We sell toys online under our own brand and need a gesture-controlled toy robot for next year's gift season: a small humanoid with two arms and two legs that drives about and dances. Our usual returns are toys that arrive dead and toys with broken limbs.

1. Volume: 200,000 a year.
2. Standing with its arms down, it fits a space 300 mm high, 180 mm wide and 130 mm deep in our carton. It weighs under 450 g.
3. On tables and hard floors it goes forward, back and round at 0.15 m/s or more. Its legs visibly step. It must not topple when it starts or stops.
4. It answers a hand waved about 150 mm in front of its chest, and our stock infrared remote (940 nm, 38 kHz).
5. A child can pose the arms. They stay put with a 10 g toy in the hand.
6. It plays for one hour per charge on a 3.7 V rechargeable supply, the only voltage our carriers have cleared. It charges within 5 hours from our stock lead: 5 V, Micro-USB B, plug grip 10.6 by 8 mm.
7. It still switches on after six months in the warehouse.
8. It survives a 1 m drop in its carton, a 50 N pull on either hand, 50 N pressed down on it while it stands, and being pushed along while switched off.
9. Toy safety to EN 71 and ASTM F963, age six and up. The battery can't be reached without a tool.
10. White with one bright accent colour. We want to change the accent without new moulds, and it must not rub off.
11. Cost aim: 8 US dollars ex works, without remote and carton.

The maker is a toy factory with its own toolroom, moulding, metalwork, decorating and assembly halls, and the usual regional suppliers of motors, electronics, batteries, rubber, castings, textiles and packaging.

**Design reasoning**

**What the brief loads**

The robot comes out at an estimated 384 g, or 3.8 N. The hard cases are a child's hands: 50 N down puts (50 + 3.8) / 2 = 27 N on each leg, and 50 N on a hand runs through wrist, elbow and shoulder.

**Decisions**

1. **It rolls, and only looks as if it walks.** True walking needs several servos, and the body must lean over one foot first. The inner tyre's edge stands 18 mm from the robot's middle, so lifting the other foot would tip it. The price allows two plain motors, so I put a driven axle in each foot. Running them in opposite directions turns the robot.

2. **The foot drives also move the legs.** A third motor at the hips loses on price and room: a size 130 motor with its worm is 38 mm long and can't lie across the pelvis, which is about 32 mm wide inside. Instead the hips swing freely by ±12° and the feet push them in turn. A rocker joins the legs in opposite phase, so the torso stays upright. A link in each thigh makes a parallelogram that keeps the sole level. Each foot moves 52 mm × sin 12° = 11 mm each way.

3. **Wheels and stability.** Each foot has two 22 mm tyres behind and a 16 mm free roller in front, 51.5 mm apart. The axle is 24 mm behind the leg's centre. With the mass centre some 130 mm up, the toes lift at 9.81 × 24 / 130 = 1.8 m/s². The controller therefore ramps at 0.6 m/s² and coasts before it reverses.

4. **Gearing.** The motor gives about 10,500 rpm under load. At 60:1 the wheels turn at 175 rpm, which is 0.2 m/s. One worm stage of 60:1 at module 0.5 would need a wheel 30 mm across on an axle with 22 mm tyres, so it would hit the floor. I use a worm on 18 teeth, then 12:24 and 12:20. The worm's lead angle is only 5°, so it should hold the robot still without a brake.

5. **Torque.** At 30% efficiency each axle gets 0.7 mN·m × 60 × 0.3 = 12.6 mN·m, or 1.1 N at the tread. The ramp needs 0.384 kg × 0.6 = 0.23 N for the whole robot. The rear tyres carry about 1 N a foot, so they slip before the motor stalls.

6. **The motor stands in the shin.** At sole level, roller and tyres leave 32 mm between them, too short for motor and worm. Upright, with the shaft down, it fits the boot. An acetal case holds motor and gears, so the drive can be run before it goes in.

7. **Hips.** A 5 mm spring-steel shaft is pressed into a nylon frame, and acetal stubs turn on it. With 27 N at the foot, 23 mm outside the frame, the stress is 27 × 23 / 12.3 = 50 MPa, which is low for this wire. The frame lets both legs be joined and tried as a unit before the torso closes, which finds dead drives before they ship.

8. **Arms that slip when forced.** Motors in the arms would cost more and strip when forced. Rubber rings of 1.5 mm cord, squeezed by about a quarter, hold each joint. A level arm needs about 12 mN·m for its own 27 g and 0.1 N × 94 mm = 9 for the toy, 21 in all. I estimate that the lift joint holds 30 and the swing joint 50.

9. **Trapped flanges, not snaps.** Neck, shoulder stub and wrist post each have a flange closed between two screwed halves. In a straight 50 N pull the 5 mm wrist post sees 50 / 19.6 = 2.6 MPa.

10. **Sensing.** The remote needs a 38 kHz receiver anyway. Two emitters beside it let the same receiver see a hand, which saves a second kind of sensor. A black baffle keeps their light from reaching it directly.

11. **Power.** Dancing with sound and light takes about 0.8 A. A 1000 mAh cell lasts 1.25 h. Charging at 0.28 A takes about 4 h. A latch keeps the off current under 10 µA: 4,380 h × 0.01 mA = 44 mAh in six months.

12. **Colour.** Painted accents rub off, and two-shot moulds cost more. The accents are separate ABS mouldings, so a new colour needs only new granulate. Only the silver chest plate is sprayed.

**How the pieces are made**

- **Shells and trim:** ABS, injection moulded, walls about 1.5 mm. At this volume the moulds pay off. Limbs, head and torso part in two halves, so most moulds are plain two-plate tools. The hands need side cores for their knuckle discs.
- **Running parts:** acetal for stubs, rocker, gear cases, wheels, rollers, worm wheel and axle gear. Worm, spur gear and hip frame are PA6, so acetal runs on nylon at every mesh. The thigh links are glass-filled PA6 for stiffness.
- **Windows:** polycarbonate, smoke-tinted for the visor and in an infrared grade for the sensors.
- **Metal:** roller pins, link pin and hip shaft cut from wire. The drive axles are knurled for their press fits and nickel plated.
- **Tyres:** moulded rubber, stretched over a bead on the wheel.
- **Bought:** motors, cell with protection board, speaker, switch, rings, standard pins, and 49 tapping screws of one diameter in two lengths.

**Leads**

- A pair from each motor runs up the shin, past knee and hip, into the pelvis. Slit ribs hold it while the halves close.
- A pair for the eyes goes up through the 5.4 mm neck bore. The neck stops at ±30°, so it can't be wound up.
- No lead enters the arms.
- The leads of motors and sensors have a loop in the chest, long enough to plug in while the back stands 60 mm off.

**Putting it together, and opening it**

1. Build and run each foot drive.
2. Lay roller, drive, thigh, link and leads in the open outer leg halves, then close them.
3. Slide both legs on the hip shaft and fit the rocker.
4. Close each arm from the hand upward.
5. Fit chest plate, windows, sensor board and button to the torso front.
6. Lay in legs and arms, plug in the leads, and close the back with six screws.
7. Close the head round the neck.

For service, the head comes off first, by its own four screws, since it holds the neck's two halves together. Then the same six screws open the torso and reach its cell, boards and speaker.

**Check against the brief**

- **Volume:** not shown yet. Moulding suits it, but cavities and assembly hours have to be worked out.
- **Size:** met; about 266 mm high, 145 wide with the arms at their lowest, and 107 deep at full stride.
- **Mass:** met on the estimate, 384 g.
- **Speed:** straight runs with still legs are met by calculation, 0.2 m/s. Stepping misses the 0.15: with one foot standing, the torso moves at the feet's mean, 0.1 m/s, so that foot must roll on at 0.1 m/s or more. Turning, where the tyres scrub, is to be tested.
- **Stepping:** to be tested. A step needs an estimated 0.26 N at the foot. On a slippery floor, with a friction of 0.35, the standing foot's tyres hold only 1 N × 0.35 = 0.35 N, a thin margin; if they slip, they need a grippier rubber.
- **Toppling:** starting is met by calculation, with a ramp at a third of the limit; stopping, where it coasts, is to be tested.
- **Gestures and remote:** range to be tested.
- **Arms with 10 g:** to be tested; the rings' friction is an estimate.
- **Play and charging:** met by calculation, 1.25 h and about 4 h, on the 3.7 V cell. The plug's grip fits its 11.4 by 8.4 mm recess.
- **Six months' storage:** the latch takes 44 mAh; the cell's own loss is to be tested.
- **Drop, 50 N pull, 50 N press:** a pull across the hand is not met yet; the rest is to be tested. The hip shaft holds by calculation: all 54 N on one leg gives 101 MPa, and this wire bears over 1,000. The wrist post holds a straight pull, at 2.6 of ABS's 40 MPa or so. Pulled across at the arm's stops, it could see 50 × 22 / 12.3 = 90 MPa, so it must be thicker or steel-cored. Shells and screws are still to be worked out.
- **Pushing it switched off:** to be tested. The worms lock, so the tyres skid under the robot's own weight. There is no slip clutch, so the teeth may give if a child drags it with 5 kg or more on it. That stays open: the drive needs a clutch or stronger teeth.
- **Safety:** the cell is behind screws; the standards are to be tested.
- **Accent colour:** met. The chest plate's silver is not the accent, but its paint can rub off; moulding the plate in its colour would cure that.
- **Cost:** not costed. Two stock motors, no hip motor, no encoders, and thumbs and ears that serve both sides all help.

Two more points are unsettled. The legs' 0.1 mm of play adds up to an estimated 5 mm of sway at the head; tighter pivots would cut it. Without encoders, straight running depends on how well the two motors match, so they must be paired or trimmed.

design.py (build123d, millimetres) builds the pieces and their assembly, and ends with product, the parts list, where each made piece names the folder of its shop programs. Its other words: bodies: what moves as one, the first standing still; joins: how the copies of a body hold; joints: a tree, each at 0 in the pose drawn; stops: copies that meet at the end of a range; loops: pins that close a linkage; couples: gears, screws, belts and cables; rolls: how it runs on the floor; cables: drawn only; order: each copy with the way it comes from, and how far; show: about six seconds of the product at work; along: threaded on before the wire is fixed; yearly: how many are made in a year; spec: the ratings, loads, sizes and flows of such a product; drives: what moves each axis; tools: tool points with their payload. Part 1 of 3:

FILE: design.py
import math
from functools import cache
from itertools import accumulate
from typing import NamedTuple

from build123d import *


# ---------------------------------------------------------------- axes and pose
HIP_Z, KNEE_Z = 143, 91
LEG_X = 28  # each leg's own origin from the middle
SPLAY = math.tan(math.radians(2.6))  # the legs' seams run outward toward the floor
STRIDE, STEP = 12, 9  # the hips' range each way, and the left leg's lead as drawn
SHOULDER, SHOULDER_TILT = (32, 0, 205.5), 17
LIFT_X = 13  # lift axis from the torso's side
UPPER_ARM, FOREARM = 33.5, 38.5
THUMB_AT = (-3.3, -5.6, -7.5)  # in the left hand
ARM_POSE = {1: (8, -7, 70, -8), -1: (20, 5, 49, 10)}  # left, right: swing, lift, elbow, wrist
LIFT, ELBOW, THUMB = (-8, 90), (0, 77), (-26, 22)  # ranges from the hanging arm; shoulders and wrists turn all round
NECK_TURN = 30

# ---------------------------------------------------------------- mouldings and screws
WALL = 1.5
DRAFT, BOSS_DRAFT = 1.5, 0.7
SEAM = 0.05  # each rim stands this far off the parting, so that the bosses take the screws' pull
REACH = 45  # bosses and ribs are drawn so far, and end in the wall
SCREW_D, SCREW_L, SHORT_SCREW_L = 2, 8, 6
PILOT, CLEAR_HOLE, COUNTERBORE = 1.7, 2.3, 4.4  # the pilot narrows to 1.55 over the screw's grip
BOSS, HEAD_BOSS, BOSS_FLOOR, BOSS_NEST = 4.3, 6.7, 1.4, 1
PEG, PEG_PLAY = 2.4, 0.08  # pegs of trim pieces, and the room for their cement
PIVOT, PIVOT_PLAY = 7, 0.25  # knee, elbow and shoulder journals
RING_CORD, RING_ROOM = 1.5, 1.1  # friction rings are squeezed by a quarter
BOARD, BOARD_HOLE = 1.6, 2.2


class Form(NamedTuple):
    """A skin, lofted through rows. pull: the axis along which its halves part. edge: how far its corners are rounded.
    crown: the bulge of its broad side. lean: its draft. flat: creased at each row. taper: how much narrower it is behind."""
    rows: tuple
    pull: str
    edge: float = 1.5
    crown: float = 0.4
    lean: float = 3
    flat: bool = False
    splay: float = 0
    taper: float = 0


def across(rows, side):
    """Rows (z, half width, front depth, back depth, ...) as those of the front (-1) or of the back (1), whose corners are squarer."""
    cuts = lambda rest: rest if len(rest) == 1 else [max(c * 0.62, 3) if side > 0 else c for c in rest] * 2
    return tuple((z, -w, w, back if side > 0 else front, *cuts(rest)) for z, w, front, back, *rest in rows)


def sideways(rows, side):
    """Rows (z, front, back, outer half width, inner half width, corner cut) as those of the outer (1) or the inner (-1) half."""
    return tuple((z, front, back, outer if side > 0 else inner, *[cut] * 4) for z, front, back, outer, inner, cut in rows)


def mirrored(half):
    """A whole outline from its half on the +x side."""
    return (*half, *((-x, z) for x, z in half[::-1] if x))


# ---------------------------------------------------------------- head
# z, half width, front, back, fullness
HEAD = ((220.3, 13.2, 22.3, 15, 2.3), (223, 15.6, 24.3, 19, 2.4), (228, 17.8, 25, 23.2, 2.5), (233, 18.9, 24.9, 26, 2.55), (240, 19.8, 24.7, 28.3, 2.55), (246, 20.1, 24.3, 28.8, 2.5),
        (251, 19.6, 22.9, 27.5, 2.4), (256, 17.2, 19.4, 24, 2.35), (260, 13, 13.8, 18.3, 2.3), (263, 6.5, 6, 9.5, 2.3))
HEAD_FORM = {s: Form(across(HEAD, s), "y") for s in (-1, 1)}
CHIN_FORM = Form(across(((218.8, 5, 23, 0, 2.5, 2.5), (221.5, 7.5, 25.2, 0, 3.5, 3), (226.5, 9, 26.2, 0, 4.5, 3.5), (231, 7.5, 23.6, 0, 4, 3)), -1), "y", edge=2, crown=0.7, flat=True)
CHIN_BACK = -15
CHEEK = ((9.3, 222.3), (13.3, 223), (16, 233), (14.6, 234.3), (11.6, 229.6), (9.3, 228.6))
VISOR = mirrored(((0, 231.7), (5, 232.3), (9.6, 233.9), (13.4, 236.3), (14.6, 250.2), (6.8, 249.5), (0, 245.9)))
BROW, BROW_PEG = mirrored(((0, 247.9), (5.3, 250.7), (4.2, 252.2), (0, 252.2))), (0, 250.5)
BROW_BEZEL = mirrored(((0, 246.4), (6.9, 250.1), (5, 253.2), (0, 253.2)))
CREST = mirrored(((0, -20.6), (4.6, -19.8), (6.2, -15), (8.8, -9), (9, 12), (5, 33), (0, 33)))  # in plan
CREST_FORM = Form(((246, -26.2, 30.8, 22, 2.5), (251, -25, 29.6, 21.5, 2.4), (256, -21.8, 26.4, 19.6, 2.35), (260, -17, 21.5, 16, 2.3), (263, -11, 14.8, 11.6, 2.3), (265, -2.5, 5.5, 4, 2.2)), "x")
CREST_END, CREST_TAB = 249, (3, 1.6)
EAR_AT, EAR_R, EAR_TILT, EAR_PEG = (20.1, 238.5), 10.2, 6, 4.2
HEAD_SCREWS = ((-9.5, 229, -8.5), (9.5, 229, -8.5), (-10.8, 254, -3), (10.8, 254, -3))  # x, z, where the bosses meet
NECK_D, NECK_BORE, NECK_FLANGE, NECK_Z = 9, 5.4, 13, 222.95
NECK_LUG = (2.5, 9)  # half width, reach
DOTS, DOT_PITCH, DOT_Z = (6, 3), (3.7, 3), 241  # the eyes' lamps; the top row leaves out the two under the brow
VISOR_BACK, VISOR_PAD = WALL + 1.35, (10.5, 11.6, 237, 245.6)
EYE_BOARD_Y, EYE_SCREWS = -15.3, ((-3.4, 228), (3.4, 228))
EYE_BOARD = mirrored(((0, 224.8), (6.6, 224.8), (6.6, 232.2), (11.6, 233.2), (11.6, 246.8), (0, 246.8)))

# ---------------------------------------------------------------- torso
# z, half width, front, back, and the corner's cut across and deep
CHEST = ((164, 23.3, 20.5, 16.5, 10, 10), (168, 26, 22.3, 18, 11, 11), (178, 31.7, 25.6, 20.5, 8, 11), (187, 34, 27.6, 22, 6.5, 10), (193, 34.8, 27.7, 22.5, 6.5, 10), (203, 32.3, 25.4, 22.5, 6.5, 9),
         (212, 29.6, 20.3, 20, 6.5, 7), (216.5, 27.6, 13.8, 15, 6, 4.5), (219.2, 23.6, 8.5, 9.5, 4, 3))
BELT = ((155.6, 27.6, 17.5, 17.5, 12, 8), (161.5, 26.6, 17.5, 17.5, 12, 8), (162.8, 24.3, 16.6, 15.8, 11, 7), (171, 23.6, 16.6, 15.8, 11, 7))
PELVIS = ((129, 11.5, 7, 9, 3, 3), (134.5, 17.6, 13, 15, 4, 3), (145, 17.7, 14.5, 16.5, 4, 3), (160, 17.7, 15, 15, 4, 4))
COD = ((127.6, 7, 7.6, 0, 2.5, 2.5), (131, 7.6, 12.3, 0, 2.5, 3), (137, 10.5, 16.5, 0, 3, 3), (149, 13.6, 19.8, 0, 3.5, 4), (154.5, 14.8, 21.3, 0, 3.5, 4), (162.3, 10.5, 22.2, 0, 3, 4), (167.5, 8, 19, 0, 3, 4), (172, 7, 17, 0, 3, 4))
CHEST_FORM = {s: Form(across(CHEST, s), "y", edge=2.5, crown=3 if s < 0 else 1.5) for s in (-1, 1)}
BELT_FORM = {s: Form(across(BELT, s), "y", flat=True) for s in (-1, 1)}
PELVIS_FORM = {s: Form(across(PELVIS, s), "y", flat=True) for s in (-1, 1)}
SOCKET_FORM = Form(tuple((y, ((-9, low), (x, low), (x, high), (-9, high))) for y, x, low, high in ((0, 0.1, -15, 12.2), (11, -0.15, -14, 10), (17, -0.8, -10, 5), (20, -2.4, -7, 1))), "y", edge=1, flat=True)
COD_FORM = Form(across(COD, -1), "y", edge=1, flat=True)
ARCH = ((14, 172.3), (9.3, 182), (7.2, 182.8), (4, 185.2), (0, 186))
PLATE = mirrored((*ARCH[::-1], (27.3, 177.8), (30, 192.5), (30, 195), (23.6, 213), (22.6, 223), (20.2, 223), (12.3, 213.3), (0, 213.3)))
PLATE_FACE = mirrored(((0, 187.6), (4.6, 186.7), (8, 184.3), (10.4, 183.3), (14.8, 174.6), (25.8, 179.2), (28.3, 193.7), (21.8, 212.5), (20.5, 216.5), (13, 211.9), (0, 211.9)))
PLATE_WING = ((12.3, 182.3), (27.3, 194), (21, 211.7), (11.5, 203.7), (16.5, 194.8))
PLATE_GILL = ((14.3, 181.3), (26.8, 190.8), (24.9, 180.2), (15.6, 176.5))
PLATE_RISE = (1.2, 1.9, 2.8)  # rim, face, wings
PLATE_SCREWS = ((-22, 198, -15), (22, 198, -15))
BADGE = mirrored(((0, 200.2), (3.1, 200.2), (3.7, 207), (0, 207)))
WINDOW_Z, WINDOW_PITCH, WINDOW_D, EMITTER_D = 193.5, 10, 8.2, 7
WINDOW_SEAT, WINDOW_FLANGE, WINDOW_RIM, SENSOR_HIGH, EMITTER_HIGH = -25.6, 0.9, 0.6, 4.4, 3.7
BUTTON_Z, BUTTON_R, BUTTON_FACE, BUTTON_SEAT = 175, 4.7, -25.9, -21.2
ABDOMEN = mirrored(((0, 164.6), (5, 164.6), (5.6, 167.5), (10.3, 173.5), (7.3, 180.6), (3.5, 183.6), (0, 184.4)))
COD_PANELS = (mirrored(((0, 156.7), (4.2, 156.7), (5.3, 158), (4, 159.9), (0, 159.9))),
              mirrored(((0, 149.6), (7.6, 149.6), (10.6, 153.6), (7.7, 157.8), (6.2, 157.8), (4.7, 155.9), (0, 155.9))),
              mirrored(((0, 139.4), (5, 139.4), (7, 142.3), (7.4, 148.8), (0, 148.8))))
TRIM, TRIM_RISE, TRIM_PEGS = ((12.4, 167.6), (14.5, 171.9), (27.6, 177.3), (36, 179.4), (29.5, 164.9), (22, 165.3)), 1.3, ((16.4, 169.4, -16), (22.3, 172, -14))
COLLAR_WING, COLLAR_BACK = ((15.4, 214), (18.7, 214), (18.6, 220.5), (18.1, 224.2), (16.9, 224.2), (15.4, 221.6)), 14.6
HEAD_SWEEP = ((0, 219.3), (14, 219.3), (16.2, 220.1), (19.7, 223), (21.3, 224.7), (0, 224.7))  # radius, z: the room in which the head turns
BACK_PANEL = mirrored(((0, 168), (11, 168), (18, 183), (18, 205), (13, 211), (0, 211)))
FRAME_WEB = 2.4  # of the hip frame, which the two lowest screws clamp between their bosses
FRAME_SCREWS = tuple((0, z, FRAME_WEB / 2 + BOSS_NEST) for z in (151.1, 133.2))
TORSO_SCREWS = ((-14, 213.4, -2), (14, 213.4, -2), (-27, 187.5, -10), (27, 187.5, -10), *FRAME_SCREWS)
SWITCH_W, SWITCH_H, SWITCH_BODY, SWITCH_TRAVEL, BUTTON_PLAY = 6, 4.3, 3.5, 0.25, 0.3
SENSOR_BOARD_Y, SENSOR_SCREWS = BUTTON_SEAT + SWITCH_H + BOARD, ((-14, 183), (14, 183))
SENSOR_BOARD = mirrored(((0, 169), (9, 169), (17.5, 179), (17.5, 200), (0, 200)))
MAIN_BOARD_Y, MAIN_SCREWS = 12.6, ((-15.5, 177), (15.5, 177))
MAIN_BOARD = mirrored(((0, 142.4), (12.5, 142.4), (12.5, 157.8), (16.5, 157.8), (16.5, 166), (18.5, 168), (18.5, 180.5), (12.5, 180.5), (10.5, 178.5), (0, 178.5)))
USB_AT, USB_PORT, USB_FACE, LAMP_AT = (0, 173.4), (8.8, 4.2), 18.4, (9.5, 168.6)  # Micro-USB B receptacle and charging lamp
SPEAKER_Z, SPEAKER_Y, SPEAKER_D, SPEAKER_H = 195.5, 18.4, 28, 5
CELL, FOAM, FOAM_ROOM, PAD_D = (42, 25, 10), 1, 0.7, 12  # 102540 pouch with its protection board, and the foam behind cell and speaker
TRAY_Y, TRAY_SCREWS = SPEAKER_Y - SPEAKER_H - FOAM_ROOM, tuple((side * (CELL[0] / 2 + 4.6), SPEAKER_Z) for side in (-1, 1))
# Sockets: x, z, pins, pitch, and whether their row stands upright
SOCKETS = {"left motor": (12.6, 166.2, 2, 1.25, False), "right motor": (6.6, 166.2, 2, 1.25, False), "sensors": (-4.6, 166.2, 6, 1.25, False), "speaker": (-13.2, 166.2, 2, 1.25, False),
           "cell": (-12.5, 172.1, 3, 2, False), "eyes": (15.3, 171.5, 2, 1.25, True), "sensor board": (0, 183.5, 6, 1.25, False), "eye board": (0, 233.4, 2, 1.25, False)}
LEAD_D = 0.8

# ---------------------------------------------------------------- hips
HIP_D, HIP_FLANGE, HIP_KEY, HIP_FACE = 10.6, 13, 8, 18
HIP_SHAFT, HIP_HUB, HIP_NEST = (5, 54), 12.6, 2  # the hub of the thigh's inner half nests in a ring of the outer half
HIP_CORE = (7.4, 2.2)  # diameter and depth of the recess that cores out the stub's flange and holds the shaft's grease
LEG_PLAY, PRESS = 0.1, 0.027  # the play of the pivots between pelvis and boot, and the share by which the pins are tight in the frame
FORK_X, ROCKER_LEVER, ROCKER_BALL, ROCKER_T, ROCKER_POST, ROCKER_HUB = (8.3, 12.3), 16, 6, 3.8, 6.2, 5.2
FRAME_CHEEK, FRAME_HUB, FRAME_SHELF = (5.8, 8), 8.6, 2
LINK_OFFSET = (10, -4.5)  # the parallelogram's short side, at hip and knee
LINK_PIN, KNEE_PIN = (3, 62), (3, 24)
LINK_PATH, LINK_X, LINK_T, LINK_W, LINK_EYE, LINK_BOSS = ((8.3, 93), (4, 101), (9, 132)), -3, 6, 4.4, 3, 5.4
HIP_WIRE_Z = 151.3

# ---------------------------------------------------------------- legs
THIGH = ((95, -23, 7.5, 15, 16.6, 4), (101, -23.6, 8.5, 15.1, 16.8, 4), (115, -21.6, 11.3, 14.1, 16.2, 4), (119, -20.5, 12.1, 13.7, 14.6, 4), (130, -16.6, 14.3, 12.6, 13.6, 4), (143, -11.3, 16, 11, 11.8, 4),
         (150, -7.8, 13.8, 9.8, 10.6, 3.5), (153.9, -3.8, 8, 7.4, 9, 3))
THIGH_FORM = {s: Form(sideways(THIGH, s), "x", edge=1, lean=4, splay=SPLAY) for s in (-1, 1)}
PELVIS_ROOM = ((HIP_FACE - LEG_X, 160), (HIP_FACE - LEG_X, 131.3), (-19, 122.9), (-19, 160))  # x, z: where the thigh gives way to the pelvis
TONGUE, TONGUE_W = ((-16, 99), (-17.3, 91), (-15.8, 83.6), (-8, 83), (0, 84), (5.3, 86.5), (6.6, 91), (5, 99)), 10.1
THIGH_PANEL = ((-15.5, 113), (-13.5, 105.5), (-6, 102.3), (2, 105), (5.8, 114), (11.8, 141), (10, 149.3), (-1.5, 149.3), (-7, 140), (-12, 126))
PANEL_RISE, PANEL_PEGS = 2.4, ((-7, 108.5), (2, 132))
THIGH_PEG, HIP_SCREW = (-6, 119, -1.5), (0, HIP_Z, 2.4)  # y, z, where the bosses meet
HIP_TIP_HOLE = 1.4  # room for the hip screw's point, through the wall under the thigh's panel
THIGH_SCREWS = ((-12.2, KNEE_Z, -1), (-8.4, 134.6, -3))  # in the tongue, and one that the pelvis hides
# z, front, back, half width, the front corner's cut (along, across), the back corner's
SHIN = ((22, -11, 29, 19.5, 7, 6, 10, 10), (40, -12.3, 31.3, 22, 8, 6.5, 11, 10), (50, -14, 29.8, 21.8, 8, 6.5, 11, 10), (60, -15.3, 26.2, 19.8, 7, 5.5, 10, 9), (70, -17.3, 21.2, 17.6, 5.5, 4, 8, 7),
        (80, -20.3, 15.3, 16.8, 5, 4, 6, 5), (85, -21.4, 13, 16.6, 5, 4, 5, 5), (89, -19.5, 12, 15.2, 4, 4, 5, 4))
SHIN_FORM = Form(SHIN, "x", edge=1.5, crown=0.8, lean=4, splay=SPLAY)
FOOT = ((2.4, -40.5, 40, 26.3, 12, 12, 5, 7), (6, -42.8, 40.8, 27.4, 13, 13, 5, 7), (12, -44.2, 40.8, 27.6, 13.5, 13.5, 5, 7), (19, -43.8, 39.4, 26.2, 13, 13, 5, 8), (24.5, -41.3, 37.4, 24, 12, 12, 6, 9),
        (29, -34, 35, 21.3, 10, 10, 6, 8), (32.3, -24, 32.5, 18.5, 8, 8, 6, 7), (35, -15, 27, 15.5, 6, 6, 6, 6))
FOOT_FORM = Form(FOOT, "x", edge=7, crown=0.8, lean=4, splay=SPLAY, taper=2.8)
GUARD_FORM = Form(((76, 0, 13, 13.3, 3, 3, 4, 4), (83, 0, 16.5, 14, 3, 3, 4, 4), (90, 0, 17.3, 14.2, 3, 3, 4, 4), (95.5, 0, 16.5, 14, 3, 3, 4, 4)), "x", edge=1, flat=True, splay=SPLAY)
INSTEP_FORM = Form(((28, -21.3, -3, 13, 5, 5, 3, 3), (39.3, -14.8, -3, 10.3, 3, 4, 3, 3), (41.3, -11.4, -3, 9, 3, 4, 3, 3)), "x", edge=1, flat=True, splay=SPLAY)
WELT = ((-36, 33), (-27, 25.5), (-21, 18.6), (-12, 18), (-6, 14), (-3, 7), (31, 7), (35, 11), (45, 11), (45, 23), (34, 22), (29, 14.6), (0, 14.6), (-5, 20), (-11, 23), (-19, 23.3), (-24, 29), (-30, 36))
KNEE_R, KNEE_FACE = 10, 18.3
ANKLE_AT, ANKLE_R, ANKLE_FACE = (8.5, 29.5), 14, {1: 28.6, -1: 22.6}
BOOT_SCREWS = ((-8, 47, 7), (-37.3, 16, 9.5), (24.6, 42, 6))  # shin, toe, and the heel
KNEE_SCREW = (0, KNEE_Z, 4)
LEAD_GRIP, THIGH_GRIP = (-5, 76, 3), (-13.5, 124, 3)  # y, z, x of the forks that hold the motor's leads while the halves are closed

# ---------------------------------------------------------------- foot drive
DRIVE_X = 3.5
WHEEL_D, WHEEL_W, RIM_D, WHEEL_X = 22, 6, 17.6, 7.6
FLOOR = (KNEE_Z - HIP_Z) * (1 - math.cos(math.radians(STEP)))  # in the boot, which the stride raises
AXLE_AT, AXLE_D = (24, FLOOR + WHEEL_D / 2), 2
ROLLER_D, ROLLER_W, ROLLER_Y, ROLLER_PIN = 16, 14, -27.5, (2, 26)
MODULE, BACKLASH, PINION, WORM_TEETH, SPUR_TEETH, AXLE_TEETH = 0.5, 0.12, 12, 18, 24, 20
RATIO = WORM_TEETH * SPUR_TEETH / PINION * AXLE_TEETH / PINION
WORM_D, WORM_L, WORM_GAP = 5.5, 8, 2.5  # pitch diameter, length, distance from the motor's face
GEAR_W, GEAR_PIN = 2.6, (2, 12)
MOTOR_Y = 9
SPUR_AT = (AXLE_AT[0], AXLE_AT[1] + MODULE * (AXLE_TEETH + PINION) / 2)
WORM_WHEEL_Y = MOTOR_Y + (WORM_D + MODULE * WORM_TEETH) / 2
WORM_WHEEL_AT = (WORM_WHEEL_Y, SPUR_AT[1] + math.sqrt((MODULE * (SPUR_TEETH + PINION) / 2) ** 2 - (SPUR_AT[0] - WORM_WHEEL_Y) ** 2))
MOTOR_Z = WORM_WHEEL_AT[1] + 7.2
MOTOR_D, MOTOR_FLATS, MOTOR_L, MOTOR_CAP, MOTOR_BOSS, MOTOR_REAR, MOTOR_SHAFT = 20.1, 15.1, 25, 5, 6.1, (10, 2.3), (2, 9)  # size 130
CASE = ((16.3, 6.4), (20, 2.8), (28, 2.8), (32.3, 7.2), (32.3, 23.2), (24, 31.4), (2.6, 31.4), (2.6, 12.4))
CASE_W, CASE_WALL, CASE_SCREWS, CASE_PEGS = 6, 1.4, ((6.3, 14.7, -2.8), (-5.2, 54.2, -2.8)), ((MOTOR_Y, 35), (MOTOR_Y, 46.5))

# ---------------------------------------------------------------- arms
# Shoulder armour: depth from its seam, and the outline there (along the shoulder's axis, up)
ARMOUR = ((0, ((0.4, -15.2), (4.2, -15.9), (23.2, -6.8), (25.6, -2.9), (23.2, 10.3), (17.8, 13.4), (14, 16.3), (0.4, 14.5))),
          (7.5, ((0.6, -14.8), (4.3, -15.4), (22.8, -6.5), (25.2, -2.8), (22.8, 9.9), (17.6, 12.2), (13.5, 13.2), (0.6, 13.2))),
          (12.5, ((0.8, -11.6), (4.5, -11.9), (19.3, -5.4), (22.4, -1.6), (20.6, 7.6), (16.5, 9.2), (12.5, 9.8), (0.8, 10))),
          (15.4, ((1, -4), (4.6, -4.2), (14.6, -3.4), (18.6, -0.6), (17.8, 3.4), (14.5, 4), (11, 4.2), (1, 4.4))))
ARMOUR_FORM = Form(ARMOUR, "y", edge=1, flat=True)
ARMOUR_PANEL = ((2, -4), (15.3, -3.7), (19.8, 1), (19.2, 8.8), (2, 11))
ARM_SLOT, ARM_SLOT_W = ((5, -5), (4.5, -19), (30, -19), (30, 6.65), (LIFT_X, 6.65)), 5.9
LIFT_STOP = ((17, 6.5), (27, 6.5), (27, 15), (17, 15))  # a gusset behind the slot's upper end, which bears on the flat of the arm's neck
DRUM_SWEEP = ((0, -1), (11.4, -1), (11.2, 3.6), (8.9, ARM_SLOT_W), (0, ARM_SLOT_W))  # radius, depth: the room in which the drum turns
ARMOUR_SCREW, ARMOUR_PEG = (LIFT_X, 0, -2), (5, 10.2)
STUB_SEAT, STUB_FLANGE, STUB_HEAD, STUB_END = -3.9, 12, 8.4, 3.4
DRUM_W, LIFT_RING_ROOM = 5.6, RING_ROOM - 0.07  # the drum's draft gives the rest
DRUM = tuple((z, -DRUM_W, DRUM_W, outer, inner, 2.2) for z, outer, inner in ((-22, 6.3, 6), (-11.5, 6.55, 6.1), (-8.2, 6.6, 6.6), (-4.3, 9.8, 7.9), (0, 11, 9), (4.5, 9.4, 7.8), (7, 7, 5.7), (8.9, 3.8, 3)))
DRUM_FORM = {s: Form(sideways(DRUM, s), "x", edge=1, crown=0.2, lean=1.5) for s in (-1, 1)}
BICEPS = ((-34, -4, 11, 10, 9.4, 3), (-25.5, -10.3, 12, 11, 9.8, 3), (-20.5, -11.3, 11.6, 11, 9.8, 3.3), (-17, -8, 9, 9.3, 8, 3))
BICEPS_FORM = {s: Form(sideways(BICEPS, s), "x", flat=True) for s in (-1, 1)}
ELBOW_R, ELBOW_W, ELBOW_FACE = 7.5, 6.4, {1: 11.5, -1: 10.4}
ELBOW_SCREW, BICEPS_SCREW = (0, -UPPER_ARM, -2), (0, -21.4, -1)
DRUM_SCREW, NECK_WEB = (0, 6.2, 0), (1.1, 2.5)  # the screw that shuts the shoulder's eye from above, and each of the two webs under it
ELBOW_BAND = (3.3, 0.4)  # the raised middle of the forearm's tongue: half width, height
FORE = ((0.3 - FOREARM, -9, 9.5, 8.5, 7, 3), (-33, -10.3, 11, 11.3, 7.6, 3.6), (-22, -11.5, 13, 13, 11, 4.5), (-12, -11.3, 13.5, 12.6, 11.6, 4.5), (-7.9, -9.6, 12.5, 11, 11, 4))
FORE_FORM = {s: Form(sideways(FORE, s), "x", flat=True) for s in (-1, 1)}
FORE_PANEL = ((-4.5, -29), (4.5, -30), (7.5, -21), (6, -13), (-3, -12.5), (-6, -20))
FORE_SCREW, FORE_PEG = (1, -27.5, 0), (1, -14)
WRIST_D, WRIST_FLANGE, WRIST_Z = 5, 8.4, 2.95
# Hand, from the fingertips to the wrist: the rim's place (z, x), half width, depth of the back, how the section is turned
HAND = ((-30.5, -10, 11.5, 3.2, 68), (-28, -3, 11.5, 4.4, 58), (-24, 2.5, 12.2, 6.6, 32), (-18.5, 2.5, 13.2, 10.4, 6), (-13, -3, 13.2, 16, 1.5), (-7, -7.3, 12.4, 18.4, 1.5), (0.9, -7, 9.4, 14, 1.5))
PALM_T, PALM_PEGS, FINGER_PITCH = 2, ((5, -6.5, -4), (3, -17.5, 4)), 5.6
KNUCKLES = mirrored(((0, -19.5), (6.5, -19.5), (8.3, -17), (7, -6), (0, -6)))
KNUCKLE_AT, KNUCKLE_D, KNUCKLE_FACE, KNUCKLE_RIDGES, FINGER_ROOT = (7.2, -21.8), 6.4, 13.3, ((-22.9, -21), (-25.7, -23.8)), -26.6
THUMB_SHAPE = ((-2, 1.9), (-6, 0.3), (-11.2, -4.4), (-10.8, -9), (-7.4, -14.5), (-3.8, -16.4), (-2.4, -14.2), (-5.4, -8.8), (-4.6, -4.8), (1.2, -2.2))
THUMB_POCKET = ((-4.2, -0.8), (-6.2, -1.6), (-9.8, -5), (-9.4, -8.6), (-7.4, -11.4), (-6.9, -8.6), (-5.9, -4.2), (-3.6, -2.9))
THUMB_WINDOW, THUMB_JOINT = (-13.2, -5), (-8.1, -7.2)
THUMB_W, THUMB_HUB, THUMB_PIN, THUMB_PLAY = 5.8, 5.2, 3, 0.2


# ================================================================ lofts and prisms
def half_outline(form, row):
    """The corners (along the parting, along the pull) of a row's half section."""
    if len(row) == 5:  # an oval
        _, v0, v1, h, n = row
        turns = [math.radians(t) for t in (0, 9, 27, 48, 69, 90, 111, 132, 153, 171, 180)]
        grow = (1, 1.008, 1.017, 1.022, 1.02, 1.014, 1.02, 1.022, 1.017, 1.008, 1)
        ring = [(math.cos(t) * r, math.sin(t) * r) for t, g in zip(turns, grow) for r in [g * (abs(math.cos(t)) ** n + math.sin(t) ** n) ** (-1 / n)]]
        return [((v0 + v1) / 2 - (v1 - v0) / 2 * c * (1 - 0.05 * s), h * s) for c, s in ring]
    _, v0, v1, h, a0, b0, a1, b1 = row
    h0, h1, lean = h - form.crown, h - form.crown - form.taper, math.tan(math.radians(form.lean))
    return [(v0, 0), (v0 + lean * (h0 - b0), h0 - b0), (v0 + a0, h0), ((v0 + a0 + v1 - a1) / 2, h - form.taper / 2), (v1 - a1, h1), (v1 - lean * (h1 - b1), h1 - b1), (v1, 0)]


def through(rows, count):
    """So many rows at even steps, on curves that pass through the given ones and never overshoot them."""
    steps = [math.hypot(b[0] - a[0], max(abs(v - u) for u, v in zip(a[1:4], b[1:4]))) for a, b in zip(rows, rows[1:])]
    rates = [[(v - u) / h for u, v in zip(a, b)] for a, b, h in zip(rows, rows[1:], steps)]
    slopes = [rates[0], *([2 * p * q / (p + q) if p * q > 0 else 0 for p, q in zip(a, b)] for a, b in zip(rates, rates[1:])), rates[-1]]
    starts, out = [0, *accumulate(steps)], []
    for i in range(count):
        s = i * starts[-1] / (count - 1)
        k = max(j for j in range(len(steps)) if starts[j] <= s)
        t, h = (s - starts[k]) / steps[k], steps[k]
        out.append([(1 + 2 * t) * (1 - t) ** 2 * a + t * (1 - t) ** 2 * h * p + t * t * (3 - 2 * t) * b + t * t * (t - 1) * h * q for a, b, p, q in zip(rows[k], rows[k + 1], slopes[k], slopes[k + 1])])
    return out


def inset(nets, wall, closed):
    """Sections (level, corners) moved in by a wall's thickness, square to the skin."""
    out = []
    for k, (level, corners) in enumerate(nets):
        moved, n = [], len(corners)
        for j, p in enumerate(map(Vector, corners)):
            sides = [(Vector(corners[(i + 1) % n]) - Vector(corners[i])).normalized() for i in (j - 1, j) if closed or 0 <= i < n - 1]
            way = Vector(sides[0].Y + sides[-1].Y, -sides[0].X - sides[-1].X).normalized() * (-1 if closed else 1)
            if len(sides) == 1:
                way = Vector(math.copysign(1, way.X), 0)
            slopes = [math.hypot(1, (Vector(near[j]) - p).dot(way) / (at - level)) for at, near in nets[max(k - 1, 0):k] + nets[k + 1:k + 2]]
            moved.append(tuple(p + way * wall * min(sum(slopes) / len(slopes), 3) / abs(way.cross(sides[0]).Z))[:2])
        out.append((level, moved))
    return out


def between(nets, low, high):
    """The sections from one level to another; the outermost are moved there."""
    def at(level):
        k = min(max(sum(n[0] <= level for n in nets) - 1, 0), len(nets) - 2)
        t = min(max((level - nets[k][0]) / (nets[k + 1][0] - nets[k][0]), -0.3), 1.3)
        return level, [(a + (c - a) * t, b + (d - b) * t) for (a, b), (c, d) in zip(nets[k][1], nets[k + 1][1])]
    return [at(low), *(n for n in nets if low + 0.3 < n[0] < high - 0.3), at(high)]


def rounded_curve(points, edge):
    """One smooth curve along a polygon, with its corners rounded over a length."""
    poles = [points[0]]
    for a, b in zip(points, points[1:]):
        f = min(edge / (b - a).length, 1 / 3)
        poles += [a + (b - a) * f, b + (a - b) * f, b] if edge else [b]
    return Edge.make_bspline(poles, [0, 0, 0, *range(len(poles) - 2), *[len(poles) - 3] * 3], 3)


def spot(pull, u, v, z):
    """The point u along the pull, v along the parting and z high."""
    return Vector({"x": (u, v, z), "y": (v, u, z), "z": (v, z, u)}[pull])


def parting(form, side, off=0):
    """The plane where a form's halves meet, facing that side."""
    return Plane(spot(form.pull, side * off, 0, KNEE_Z), z_dir=spot(form.pull, side, 0, side * form.splay))


@cache
def skin(form, side, wall=0, seam=SEAM):
    """The half of a form on one side of its parting. With a wall: the room inside it; with a negative one: the skin raised by so much."""
    closed = isinstance(form.rows[0][1], tuple)
    rows = form.rows if form.flat else through(form.rows, 3 * len(form.rows))
    nets = [(r[0], list(r[1]) if closed else half_outline(form, r)) for r in rows]
    if wall:
        low, high = nets[0][0] + (-1 if closed else wall), nets[-1][0] - wall
        nets = between(inset(nets, wall, closed), low, high)
        if not form.flat:
            nets = [(r[0], list(zip(r[4::2], r[5::2]))) for r in through([(z, c[0][0], c[-1][0], c[len(c) // 2][1], *(v for p in c for v in p)) for z, c in nets], len(rows))]
    wires = []
    for level, corners in nets:
        if closed:
            wires.append(rounded_polygon([spot("y", side * level, v, z) for v, z in corners], form.edge))
            continue
        tilt = math.tan(math.radians(DRAFT)) * (1 - 2 * (level - nets[0][0]) / (nets[-1][0] - nets[0][0]))  # draft on both ends
        ends = [(p[0] - (q[0] - p[0]) / q[1], -1) for p, q in (corners[:2], corners[:-3:-1])]
        points = [spot(form.pull, side * u + form.splay * (KNEE_Z - level), v, level + tilt * u) for v, u in (ends[0], *corners[1:-1], ends[1])]
        wires.append(Wire([rounded_curve(points, form.edge * (len(form.rows[0]) > 5)), Edge.make_line(points[-1], points[0])]))
    return Solid.make_loft(wires, form.flat).split(parting(form, side, seam if wall <= 0 else -0.5))


def flipped(outline, side):
    return tuple((side * x, z) for x, z in outline)


def grown(outline, by):
    """A polygon moved outward all round."""
    area = sum(a[0] * b[1] - a[1] * b[0] for a, b in zip(outline, (*outline[1:], outline[0])))
    return inset([(0, outline), (1, outline)], -by if area > 0 else by, True)[0][1]


def box_outline(v0, v1, z0, z1):
    return (v0, z0), (v1, z0), (v1, z1), (v0, z1)


def polar(at, r, degrees):
    return at[0] + r * math.cos(math.radians(degrees)), at[1] + r * math.sin(math.radians(degrees))


def rounded_polygon(points, edge):
    """A polygon with an arc in each corner, which begins so far before the corner."""
    arcs = []
    for a, p, b in zip(points[-1:] + points, points, points[1:] + points[:1]):
        if (a - p).cross(b - p).length < 1e-6:
            continue
        reach = min(edge, 0.42 * (a - p).length, 0.42 * (b - p).length)
        arcs.append(Edge.make_tangent_arc(p + (a - p).normalized() * reach, p - a, p + (b - p).normalized() * reach))
    return Wire([e for arc, after in zip(arcs, arcs[1:] + arcs[:1]) for e in (arc, Edge.make_line(arc @ 1, after @ 0))])


def prism(outline, pull, start, end, draft=DRAFT, edge=0, true=None):
    """An outline (along the parting, high) drawn along the pull. It narrows from start to end by the draft, and has its given size at start, or at true."""
    slope, true = math.tan(math.radians(draft)) * math.copysign(1, end - start), start if true is None else true
    a, b = ([spot(pull, u, v, z) for v, z in grown(outline, (true - u) * slope)] for u in (start, end))
    if edge:
        return Solid.make_loft([rounded_polygon(ring, edge) for ring in (a, b)], True)
    sides = [(a[k - 1], a[k], b[k], b[k - 1]) for k in range(len(a))]
    return Solid(Shell([Face(Wire.make_polygon(ring)) for ring in (a, b, *sides)])).fix()


def rib(outline, pull, tip, side):
    """A rib from its tip to the wall on that side."""
    return prism(outline, pull, tip, side * REACH, -BOSS_DRAFT)


def turned(profile, pull, at=(0, 0), side=1):
    """A profile (radius, along the pull), turned about the pull through a place (along the parting, high)."""
    face = Face(Wire.make_polygon([spot(pull, side * u, at[0], at[1] + r) for r, u in profile]))
    return Solid.revolve(face, 360, Axis(spot(pull, 0, *at[:2]), spot(pull, 1, 0, 0)))


def peg(d, pull, at, start, end, draft=BOSS_DRAFT, bore=0, lead=0):
    """A pin, hole or tube along the pull, d across at its start and wider toward its end by the draft; lead: a chamfer at its start."""
    way, wide = math.copysign(1, end - start), d / 2 + abs(end - start) * math.tan(math.radians(draft))
    tip = ((d / 2 - lead, start), (d / 2, start + way * abs(lead))) if lead else ((d / 2, start),)
    mouth = ((bore / 2, start + way * 0.25), (bore / 2 + 0.2, start)) if bore else ((0, start),)
    narrow = bore and bore / 2 - abs(end - start) * math.tan(math.radians(BOSS_DRAFT))
    return turned((*mouth, *tip, (wide, end), (narrow, end)), pull, at)


def relief(form, side, rise, outline, depth, edge=0, start=2):
    """A panel that stands proud of a skin; it has its outline at that depth along the pull."""
    return skin(form, side, -rise) & prism(outline, form.pull, side * start, side * (depth + 12), edge=edge, true=side * depth)


def fused(*shapes):
    return shapes[0].fuse(*shapes[1:])


def both_sides(*shapes):
    """Shapes on the robot's left, with their mirror images."""
    return [twin for shape in shapes for twin in (shape, shape.mirror(Plane.YZ))]


def slot_outline(at, length, width):
    """A rectangle about a place."""
    return box_outline(at[0] - length / 2, at[0] + length / 2, at[1] - width / 2, at[1] + width / 2)


def hexagon(at, r):
    return tuple(polar(at, r, 60 * k) for k in range(6))


def behind(form, side):
    """All that lies behind the rim of a half."""
    return Solid.make_box(700, 700, 200, parting(form, side, SEAM - 200)).moved(Pos(-sum((parting(form, side).x_dir, parting(form, side).y_dir), Vector()) * 350))


def inside(features, core):
    """Bosses and ribs, ended in the middle of the wall."""
    return [solid for feature in features for solid in (feature & core).solids()]


def head_boss(pull, joint, side, d=HEAD_BOSS, reach=REACH):
    """The well for a screw's head, in the half on that side. A joint is (along the parting, high, where the bosses meet)."""
    return peg(d, pull, joint, joint[2] - side * BOSS_NEST, side * reach, lead=0.2)


def head_hole(pull, joint, side):
    """The socket that pilots the other half's boss, the screw's hole, and the room for its head and the driver."""
    meet, r = side * joint[2], BOSS / 2 + 0.1
    return turned(((0, meet - BOSS_NEST - 0.1), (r + 0.3, meet - BOSS_NEST - 0.1), (r, meet - BOSS_NEST + 0.3), (r, meet), (CLEAR_HOLE / 2, meet), (CLEAR_HOLE / 2, meet + BOSS_FLOOR),
                   (COUNTERBORE / 2, meet + BOSS_FLOOR), (COUNTERBORE / 2 + (REACH - meet) * math.tan(math.radians(BOSS_DRAFT)), REACH), (0, REACH)), pull, joint, side)


def pilot_boss(pull, joint, side):
    return peg(BOSS, pull, joint, joint[2], side * REACH, bore=PILOT, lead=0.25)


def journal_boss(pull, joint, side, reach=REACH):
    """A pilot boss that is a joint's journal too."""
    meet = side * joint[2]
    taper = (reach - meet) * math.tan(math.radians(BOSS_DRAFT))
    return turned(((PILOT / 2, meet + 0.25), (PILOT / 2 + 0.2, meet), (BOSS / 2 - 0.25, meet), (BOSS / 2, meet + 0.25), (BOSS / 2, meet + BOSS_NEST + 0.1), (PIVOT / 2 - 0.4, meet + BOSS_NEST + 0.1), (PIVOT / 2 - 0.1, meet + BOSS_NEST + 0.5),
                   (PIVOT / 2 - 0.1 + taper, reach), (PILOT / 2 - taper, reach)), pull, joint, side)


def locator(pull, at, side, socket):
    """A peg in one half and its socket in the other."""
    if socket:
        return [peg(BOSS + 0.3, pull, at, side * SEAM, side * REACH, bore=PEG + 0.2)]
    return [peg(PEG, pull, at, -side * 2.5, side * REACH, lead=0.3)]


def lead_fork(y, z, x):
    """A rib of an outer half, slit for a pair of leads."""
    return rib(slot_outline((y, z), 4.4, 1.2), "x", x - 2.5, 1) - prism(slot_outline((y, z), LEAD_D + 0.1, 4), "x", x + 1.1, x - 3, -3)


def screw_place(pull, joint, side, grip=BOSS_FLOOR):
    """Of a screw whose head is on that side."""
    return Location(Plane(spot(pull, joint[2] + side * grip, *joint[:2]), z_dir=spot(pull, side, 0, 0)))


def other_hand(make):
    """The right limb's piece from the left one's."""
    with BuildPart() as piece:
        add(make().mirror(Plane.YZ))
    return piece.part


# ================================================================ where the limbs stand
def about(point, turn):
    return Pos(point) * turn * Pos(-Vector(point))


def thigh_place(side, step=STEP):
    return Pos(side * LEG_X, 0, 0) * about((0, 0, HIP_Z), Rot(-side * step, 0, 0))


def boot_place(side, step=STEP):
    return Pos((thigh_place(side, step) * Pos(0, 0, KNEE_Z)).position - Vector(0, 0, KNEE_Z))


def socket_place(side):
    return Pos(side * SHOULDER[0], *SHOULDER[1:]) * Rot(0, -side * SHOULDER_TILT, 0)


def arm_places(side, pose=None):
    """Of the shoulder, upper arm, forearm and hand."""
    swing, lift, elbow, wrist = pose or ARM_POSE[side]
    shoulder = socket_place(side) * Rot(-swing, 0, 0)
    upper = shoulder * Pos(side * LIFT_X, 0, 0) * Rot(0, -side * lift, 0)
    fore = upper * Pos(0, 0, -UPPER_ARM) * Rot(-elbow, 0, 0)
    return shoulder, upper, fore, fore * Pos(0, 0, -FOREARM) * Rot(0, 0, side * wrist)


# ================================================================ boots
BOOT_FORMS = (SHIN_FORM, FOOT_FORM, GUARD_FORM, INSTEP_FORM)
LINK_KNEE, LINK_HIP = ((LINK_OFFSET[0], z + LINK_OFFSET[1]) for z in (KNEE_Z, HIP_Z))
LINK_REACH = LEG_X + LINK_X - HIP_FACE - 0.1  # of the link's upper boss, to the thigh's inner face
ROLLER_AT = (ROLLER_Y, FLOOR + ROLLER_D / 2)
CRADLE_W = MOTOR_FLATS / 2 + 0.1 + CASE_WALL


@cache
def boot_body(side, wall=0):
    """Shin, foot, knee guard and instep with the knee and ankle discs; side 1 is the outer half."""
    k, a, dish = KNEE_FACE - wall, ANKLE_FACE[side] - wall, 0.5 if side > 0 else 1.4
    eye = ((3.4, k - 0.5), (2.8, k - 0.1), (0, k)) if side > 0 and not wall else ((0, k - 0.5),)
    knee = ((0, 8), (KNEE_R - wall, 8), (KNEE_R - 0.25 - wall, k - 1.4), (KNEE_R - 1.4 - wall, k), (5.2, k), (4.6, k - 0.5), *eye)
    ankle = ((0, 12), (ANKLE_R + 0.6 - wall, 12), (ANKLE_R - wall, a - 2.6), (ANKLE_R - 2.4 - wall, a), (8.4, a), (7.4, a - dish), (0, a - dish))
    return fused(*(skin(form, side, wall) for form in BOOT_FORMS), turned(knee, "x", (0, KNEE_Z), side), turned(ankle, "x", ANKLE_AT, side))


@cache
def boot_core(side):
    return boot_body(side, WALL / 2) + behind(SHIN_FORM, side)


def boot_notches(side):
    """The mouth for the thigh's tongue, and the sole's windows for wheels and roller."""
    return [prism(box_outline(-17.9, 13.6, 85.5, 104), "x", -side * 2, side * (TONGUE_W + 0.3), 0.7),
            prism(box_outline(AXLE_AT[0] - 10.2, AXLE_AT[0] + 10.2, 0, 6), "x", DRIVE_X - side * 2, DRIVE_X + side * (WHEEL_X + WHEEL_W + 1), 1),
            prism(box_outline(ROLLER_Y - 7.8, ROLLER_Y + 7.8, 0, 6), "x", DRIVE_X - side * 2, DRIVE_X + side * (ROLLER_W / 2 + 0.5), 1)]


def boot_half(side):
    with BuildPart() as boot:
        add(boot_body(side))
        add(skin(FOOT_FORM, side, -0.45) & prism(WELT, "x", -side * 5, side * 35, 1, edge=1.5, true=side * 20))  # the welt between toe cap and upper
        add(boot_body(side, WALL), mode=Mode.SUBTRACT)
        add(boot_notches(side), mode=Mode.SUBTRACT)
        bosses = [peg(5.4, "x", at, DRIVE_X + side * (CRADLE_W + 0.05), side * REACH, bore=3.15) for at in CASE_PEGS]  # carry the gear case
        bosses += [peg(4.8, "x", ROLLER_AT, DRIVE_X + side * (ROLLER_W / 2 + 0.3), side * REACH, bore=ROLLER_PIN[0] + 0.2)]
        bosses += [rib(box_outline(ROLLER_Y - 0.5, ROLLER_Y + 0.5, 3, ROLLER_AT[1] - 1.8), "x", DRIVE_X + side * (ROLLER_W / 2 + 1), side)]
        cheek = LINK_X + side * (LINK_T / 2 + 0.2)
        bosses += [peg(5.6, "x", LINK_KNEE, cheek, side * REACH) - peg(KNEE_PIN[0] + 0.02, "x", LINK_KNEE, cheek, side * (KNEE_PIN[1] / 2 + 0.3), 0, lead=-0.3)]  # holds the link's pin without play
        if side > 0:
            bosses += [*(pilot_boss("x", joint, side) for joint in BOOT_SCREWS), lead_fork(*LEAD_GRIP)]
        else:
            bosses += [head_boss("x", joint, side) for joint in BOOT_SCREWS]
        add(inside(bosses, boot_core(side)))
        add(journal_boss("x", KNEE_SCREW, side, KNEE_FACE - 1) if side > 0 else head_boss("x", KNEE_SCREW, side, PIVOT - 0.2, KNEE_FACE - 1))
        if side < 0:
            add([head_hole("x", joint, side) for joint in (*BOOT_SCREWS, KNEE_SCREW)], mode=Mode.SUBTRACT)
    return boot.part


@cache
def make_left_boot_outer():
    return boot_half(1)


@cache
def make_left_boot_inner():
    return boot_half(-1)


def make_right_boot_outer():
    return other_hand(make_left_boot_outer)


def make_right_boot_inner():
    return other_hand(make_left_boot_inner)


# ================================================================ thighs
@cache
def thigh_body(side, wall=0):
    form = THIGH_FORM[side]
    cuts = [peg(2 * (KNEE_R + 0.5 + wall), "x", (0, KNEE_Z), side * (TONGUE_W - wall), side * 25, DRAFT)]  # room for the knee disc
    if side < 0:
        cuts += [prism(grown(PELVIS_ROOM, wall), "y", -30, 30, 0)]
    tongue = prism(grown(TONGUE, -wall), "x", -side * 2, side * (TONGUE_W - wall), edge=3, true=0).split(parting(form, side, -0.5 if wall else SEAM))
    return skin(form, side, wall).cut(*cuts) + tongue


@cache
def thigh_core(side):
    return thigh_body(side, WALL / 2) + behind(THIGH_FORM[side], side)


def thigh_notches(side):
    """The way for the wires and the link into the boot; in the inner half also the wires' way out under the belt, which is open to the seam."""
    cuts = [prism(((-8.3, 80), (9, 80), (9, 93.5), (2, 93.5), (-8.3, 89)), "x", -side * 2, side * (TONGUE_W - WALL - 0.3), 1),
            prism(box_outline(2.5, 12, 92, 103.5), "x", -side * 2, LINK_X + side * (LINK_T / 2 + 0.8), 1)]
    return cuts + [prism(box_outline(-2.8, 2.8, HIP_WIRE_Z - 1, 156), "x", 0, HIP_FACE - LEG_X - 1, 1, true=HIP_FACE - LEG_X)] * (side < 0)

def hip_key(play=0, start=HIP_FACE - LEG_X, end=HIP_SCREW[2]):
    """The stub's tapered square, in the thigh."""
    return prism(slot_outline((0, HIP_Z), HIP_KEY + play, HIP_KEY + play), "x", start, end, BOSS_DRAFT, edge=1.3 + play / 2, true=HIP_FACE - LEG_X)


def arc_slot(centre, at, swing, d, start, end):
    """The room of a pin along x, d across, that swings each way about a centre."""
    r, middle = math.dist(centre, at), math.degrees(math.atan2(at[1] - centre[1], at[0] - centre[0]))
    with BuildPart() as slot:
        with BuildSketch(Plane.YZ.offset(start)):
            SlotArc(Edge.make_three_point_arc(*(polar(centre, r, middle + k * swing) for k in (-1, 0, 1))), d)
        extrude(amount=end - start)
    return slot.part


def thigh_half(side):
    face = HIP_FACE - LEG_X
    with BuildPart() as thigh:
        add(thigh_body(side))
        add(thigh_body(side, WALL), mode=Mode.SUBTRACT)
        add(thigh_notches(side), mode=Mode.SUBTRACT)
        meet, hub_end = THIGH_PEG[2], HIP_SCREW[2]
        if side > 0:
            bosses = [pilot_boss("x", joint, side) for joint in (*THIGH_SCREWS, HIP_SCREW)]
            bosses += [peg(HIP_HUB + 2.8, "x", HIP_SCREW, hub_end - HIP_NEST, REACH, bore=HIP_HUB + 0.15)]
            bosses += [peg(4.2, "x", THIGH_PEG, meet + 0.1, REACH) + peg(3.4, "x", THIGH_PEG, meet - 3, 0, lead=0.3), lead_fork(*THIGH_GRIP)]
            bosses += [peg(PEG + 2.2, "x", at, 8, REACH) for at in PANEL_PEGS]
            bosses += [rib(slot_outline(LINK_HIP, 1.2, 6.4), "x", LINK_X + LINK_REACH + 0.2, side)]  # the link's upper end rests on it
        else:
            bosses = [head_boss("x", joint, side) for joint in THIGH_SCREWS] + [peg(6, "x", THIGH_PEG, meet, -REACH, bore=3.6), peg(HIP_HUB, "x", HIP_SCREW, hub_end, -REACH, 0.55, lead=0.4)]
        add(inside(bosses, thigh_core(side)))
        add(peg(PIVOT + LEG_PLAY + 0.2 * (side < 0), "x", (0, KNEE_Z), side * 7, side * 12, 0), mode=Mode.SUBTRACT)  # the inner journal is the thicker by its draft
        if side > 0:
            add([peg(PEG + PEG_PLAY, "x", at, 16, 7, 0.55) for at in PANEL_PEGS], mode=Mode.SUBTRACT)
            add(peg(HIP_TIP_HOLE, "x", HIP_SCREW, hub_end, 16, 0), mode=Mode.SUBTRACT)
        else:
            add([*(head_hole("x", joint, side) for joint in THIGH_SCREWS), hip_key(0.04, face - 1, hub_end + 1)], mode=Mode.SUBTRACT)
            add(arc_slot((0, HIP_Z), LINK_HIP, STRIDE - 0.7, LINK_BOSS + 0.3, face - 1, face + WALL + 0.1), mode=Mode.SUBTRACT)  # guides the link's boss; its ends stop the stride
    return thigh.part


@cache
def make_left_thigh_outer():
    return thigh_half(1)


@cache
def make_left_thigh_inner():
    return thigh_half(-1)


def make_right_thigh_outer():
    return other_hand(make_left_thigh_outer)


def make_right_thigh_inner():
    return other_hand(make_left_thigh_inner)


@cache
def make_left_thigh_panel():
    form = THIGH_FORM[1]
    with BuildPart() as panel:
        add(skin(form, 1, 0.8 - PANEL_RISE) & prism(THIGH_PANEL, "x", 4, 22, 3, edge=3, true=12))
        add(skin(form, 1, -PANEL_RISE) & prism(grown(THIGH_PANEL, -1.5), "x", 4.5, 22, 3, edge=3, true=12))
        for k in range(3):  # slanting ribs
            y, z = -6.5 + 0.9 * k, 110.5 + 5 * k
            add(skin(form, 1, -PANEL_RISE - 0.6) & prism(((y - 4, z - 2.6), (y + 5.5, z + 1.2), (y + 5.1, z + 3), (y - 4.4, z - 0.8)), "x", 10, 22, 1, edge=0.5, true=16))
        add(skin(form, 1, -SEAM), mode=Mode.SUBTRACT)
        add(inside([peg(PEG, "x", at, 8.5, 22, 0, lead=0.3) for at in PANEL_PEGS], skin(form, 1, 1.2 - PANEL_RISE)))
    return panel.part


def make_right_thigh_panel():
    return other_hand(make_left_thigh_panel)


def make_thigh_link():
    """With the thigh it makes a parallelogram that keeps the sole level. It is cranked round the knee's journal.
    The boss of its upper eye stands in the thigh's slot, where the link pin finds it"""
    path, half = (LINK_KNEE, *LINK_PATH, LINK_HIP), LINK_W / 2
    with BuildPart() as link:
        with BuildSketch(Plane.YZ):
            make_face(Wire.make_polygon([*((y - half, z) for y, z in path), *((y + half, z) for y, z in path[::-1])]).edges())
            with Locations(LINK_KNEE, LINK_HIP):
                Circle(LINK_EYE)
        extrude(amount=LINK_T / 2, both=True)
        add([peg(LINK_BOSS, "x", LINK_HIP, s * LINK_REACH, 0, lead=0.3) for s in (-1, 1)])
        add([peg(LINK_PIN[0] + LEG_PLAY, "x", at, s * reach, 0, 0, lead=-0.4) for at, reach in ((LINK_KNEE, LINK_T / 2), (LINK_HIP, LINK_REACH)) for s in (-1, 1)], mode=Mode.SUBTRACT)
    return link.part


# ================================================================ hips
STUB_FLOOR = LEG_X + HIP_SCREW[2] - BOSS_FLOOR
ROCKER_ARM, ROCKER_Z = sum(FORK_X) / 2, HIP_Z + ROCKER_LEVER
FRAME_TOP, POST_TOP = ROCKER_Z - ROCKER_T / 2 - 0.1, ROCKER_Z + ROCKER_T / 2 + 0.1
FRAME_W = FORK_X[0] - 0.1
FRAME = ((-2, 131.4), (2, 131.4), (12, 135.2), (13.2, 138.5), (12, 141.6), (7, 144.5), (4.6, FRAME_TOP), (-4.6, FRAME_TOP), (-5.5, HIP_Z))  # a cheek


def frame_bores(start=-FRAME_W):
    """For the hip shaft and the link pin, which are pressed in from the right."""
    return [turned(((0, start), (r + 0.4, start), (r + 0.4, -face), (r, 0.5 - face), (r, FRAME_W + 0.5), (0, FRAME_W + 0.5)), "x", at)
            for at, face, r in (((0, HIP_Z), FRAME_W - 0.1, HIP_SHAFT[0] * (1 - PRESS) / 2), (LINK_HIP, FRAME_CHEEK[1] - 0.2, LINK_PIN[0] * (1 - PRESS) / 2))]


def make_hip_frame():
    """Carries the hip shaft, the link pin and the rocker, so that both legs are joined and tried before they go into the torso"""
    inner, outer = FRAME_CHEEK
    with BuildPart() as frame:
        with BuildSketch(Plane.YZ):
            Polygon(*FRAME, align=None)
        extrude(amount=FRAME_W, both=True)
        add(fused(*(prism(box_outline(-outer, outer, 120, 170), "y", 0, s * 15, BOSS_DRAFT) for s in (-1, 1))), mode=Mode.INTERSECT)
        add([prism(box_outline(-inner, inner, 120, FRAME_TOP - FRAME_SHELF), "y", s * FRAME_WEB / 2, s * 15, -BOSS_DRAFT) for s in (-1, 1)], mode=Mode.SUBTRACT)
        add([peg(FRAME_HUB, "x", (0, HIP_Z), -FRAME_W, FRAME_W, 0), peg(ROCKER_POST, "z", (0, 0), POST_TOP, FRAME_TOP - 0.5, 0.55, lead=0.4)])
        add([*frame_bores(), peg(PILOT, "z", (0, 0), POST_TOP, FRAME_TOP - FRAME_SHELF + 0.5, -BOSS_DRAFT, lead=-0.2)], mode=Mode.SUBTRACT)
        add([peg(BOSS + 0.2, "y", joint, s * FRAME_WEB / 2, 0, 0, lead=-0.3) for joint in FRAME_SCREWS for s in (-1, 1)], mode=Mode.SUBTRACT)
        add(prism(box_outline(-BOSS / 2 - 0.05, BOSS / 2 + 0.05, 129, FRAME_SCREWS[1][1]), "y", -2, 2, 0), mode=Mode.SUBTRACT)  # the lower hole is a fork
    return frame.part


def make_hip_stub():
    """The thigh's journal, which turns freely on the greased hip shaft, with the fork for the rocker. The shaft's bore leads to the screw that draws it into the thigh. The origin is on the robot's middle plane"""
    end, slot, root, tip = LEG_X + HIP_SCREW[2], (ROCKER_BALL + LEG_PLAY) / 2, ROCKER_LEVER - 3.2, ROCKER_LEVER + 2.4
    land = LEG_X + LINK_X - 1.5  # the bore fits the shaft in the link's plane, and has its draft from there to the mouth
    with BuildPart() as stub:
        with BuildSketch(Plane.YZ.offset(FORK_X[0])):
            Circle(HIP_FLANGE / 2)
            Polygon(*mirrored(((0, 0), (HIP_FLANGE / 2 - 0.6, 0), (slot + 3.7, root), (slot + 1.8, tip), (slot + 0.5, tip), (slot, tip - 0.9), (slot, root + 0.7), (slot - 0.7, root), (0, root))), align=None)
        extrude(amount=FORK_X[1] - FORK_X[0])
        add(peg(HIP_FLANGE - 0.5, "x", (0, 0), 15.5, FORK_X[1]))  # bears on the pelvis wall
        add(peg(HIP_D, "x", (0, 0), HIP_FACE, FORK_X[1]))
        add(hip_key().moved(Pos(LEG_X, 0, -HIP_Z)))
        chamfer(stub.faces().sort_by(Axis.X)[-1].edges(), 0.4)
        add([peg(HIP_SHAFT[0] + LEG_PLAY, "x", (0, 0), STUB_FLOOR, land, 0), peg(HIP_SHAFT[0] + LEG_PLAY, "x", (0, 0), land, FORK_X[0], 0.55), peg(CLEAR_HOLE, "x", (0, 0), STUB_FLOOR, end, 0),
             peg(HIP_CORE[0], "x", (0, 0), FORK_X[0], FORK_X[0] + HIP_CORE[1], 0, lead=-0.3)], mode=Mode.SUBTRACT)
    return stub.part


def make_rocker():
    """Ties the legs in opposite phase. Its ends are slices of a ball"""
    with BuildPart() as rocker:
        with BuildSketch():
            Circle(ROCKER_HUB)
            Polygon(*mirrored(((0, -4.4), (4, -3.8), (ROCKER_ARM - 2.4, -1.75), (ROCKER_ARM, -1.75), (ROCKER_ARM, 1.75), (ROCKER_ARM - 2.4, 1.75), (4, 3.8), (0, 4.4))), align=None)
        extrude(amount=ROCKER_T / 2, both=True)
        with Locations((-ROCKER_ARM, 0, 0), (ROCKER_ARM, 0, 0)):
            Sphere(ROCKER_BALL / 2)
        Box(40, 20, ROCKER_T, mode=Mode.INTERSECT)
        add([peg(ROCKER_POST + PIVOT_PLAY, "z", (0, 0), s * ROCKER_T / 2, 0, 0, lead=-0.3) for s in (-1, 1)], mode=Mode.SUBTRACT)
    return rocker.part


def pin(d, length):
    """A steel pin along z, from z = 0."""
    with BuildPart() as steel:
        Cylinder(d / 2, length, align=(Align.CENTER, Align.CENTER, Align.MIN))
        chamfer(steel.edges().filter_by(GeomType.CIRCLE), d / 10)
    return steel.part


def make_link_pin():
    return pin(*LINK_PIN)


def make_roller_pin():
    return pin(*ROLLER_PIN)


def make_hip_shaft():
    return pin(*HIP_SHAFT)


# ================================================================ foot drive
AXLE_L = 2 * (WHEEL_X + WHEEL_W)
PIN_SEAT = GEAR_PIN[1] / 2 + 0.1
GEAR_SPAN = (-1.5 * GEAR_W - 0.3, 1.5 * GEAR_W + 0.3)  # both compound gears fill it
AXLE_GEAR_SPAN = (GEAR_SPAN[0] + 0.25, GEAR_W / 2 - 0.3)


def cradle_outline(out):
    half = MOTOR_D / 2 + 0.1 + out
    return box_outline(MOTOR_Y - half, MOTOR_Y + half, MOTOR_Z - 0.05 - out, MOTOR_Z + MOTOR_L + 0.1 + out)


def case_notches(side):
    """For the motor's front boss, its rear boss, and its terminals, which stand behind the end cap or, on some makes, out of one of its flats."""
    end = MOTOR_Z + MOTOR_L
    return [peg(MOTOR_BOSS + 0.1, "z", (0, MOTOR_Y), MOTOR_Z - CASE_WALL - 1, MOTOR_Z + 1, 0),
            prism(box_outline(MOTOR_Y - 8, MOTOR_Y + 8, end - 1, end + 4), "x", -side, side * 2),
            prism(box_outline(MOTOR_Y - MOTOR_REAR[0] / 2 - 0.5, MOTOR_Y + MOTOR_REAR[0] / 2 + 0.5, end - MOTOR_CAP, end + 4), "x", -side, side * (CRADLE_W + 0.5), 1)]


def case_body(side, wall=0):
    """The gears' room and the motor's cradle."""
    start = -side * 0.5 if wall else side * SEAM
    return [prism(grown(CASE, -wall), "x", start, side * (CASE_W - wall), 1, true=0), prism(cradle_outline(CASE_WALL - wall), "x", start, side * (CRADLE_W - wall), BOSS_DRAFT, true=side * 4)]
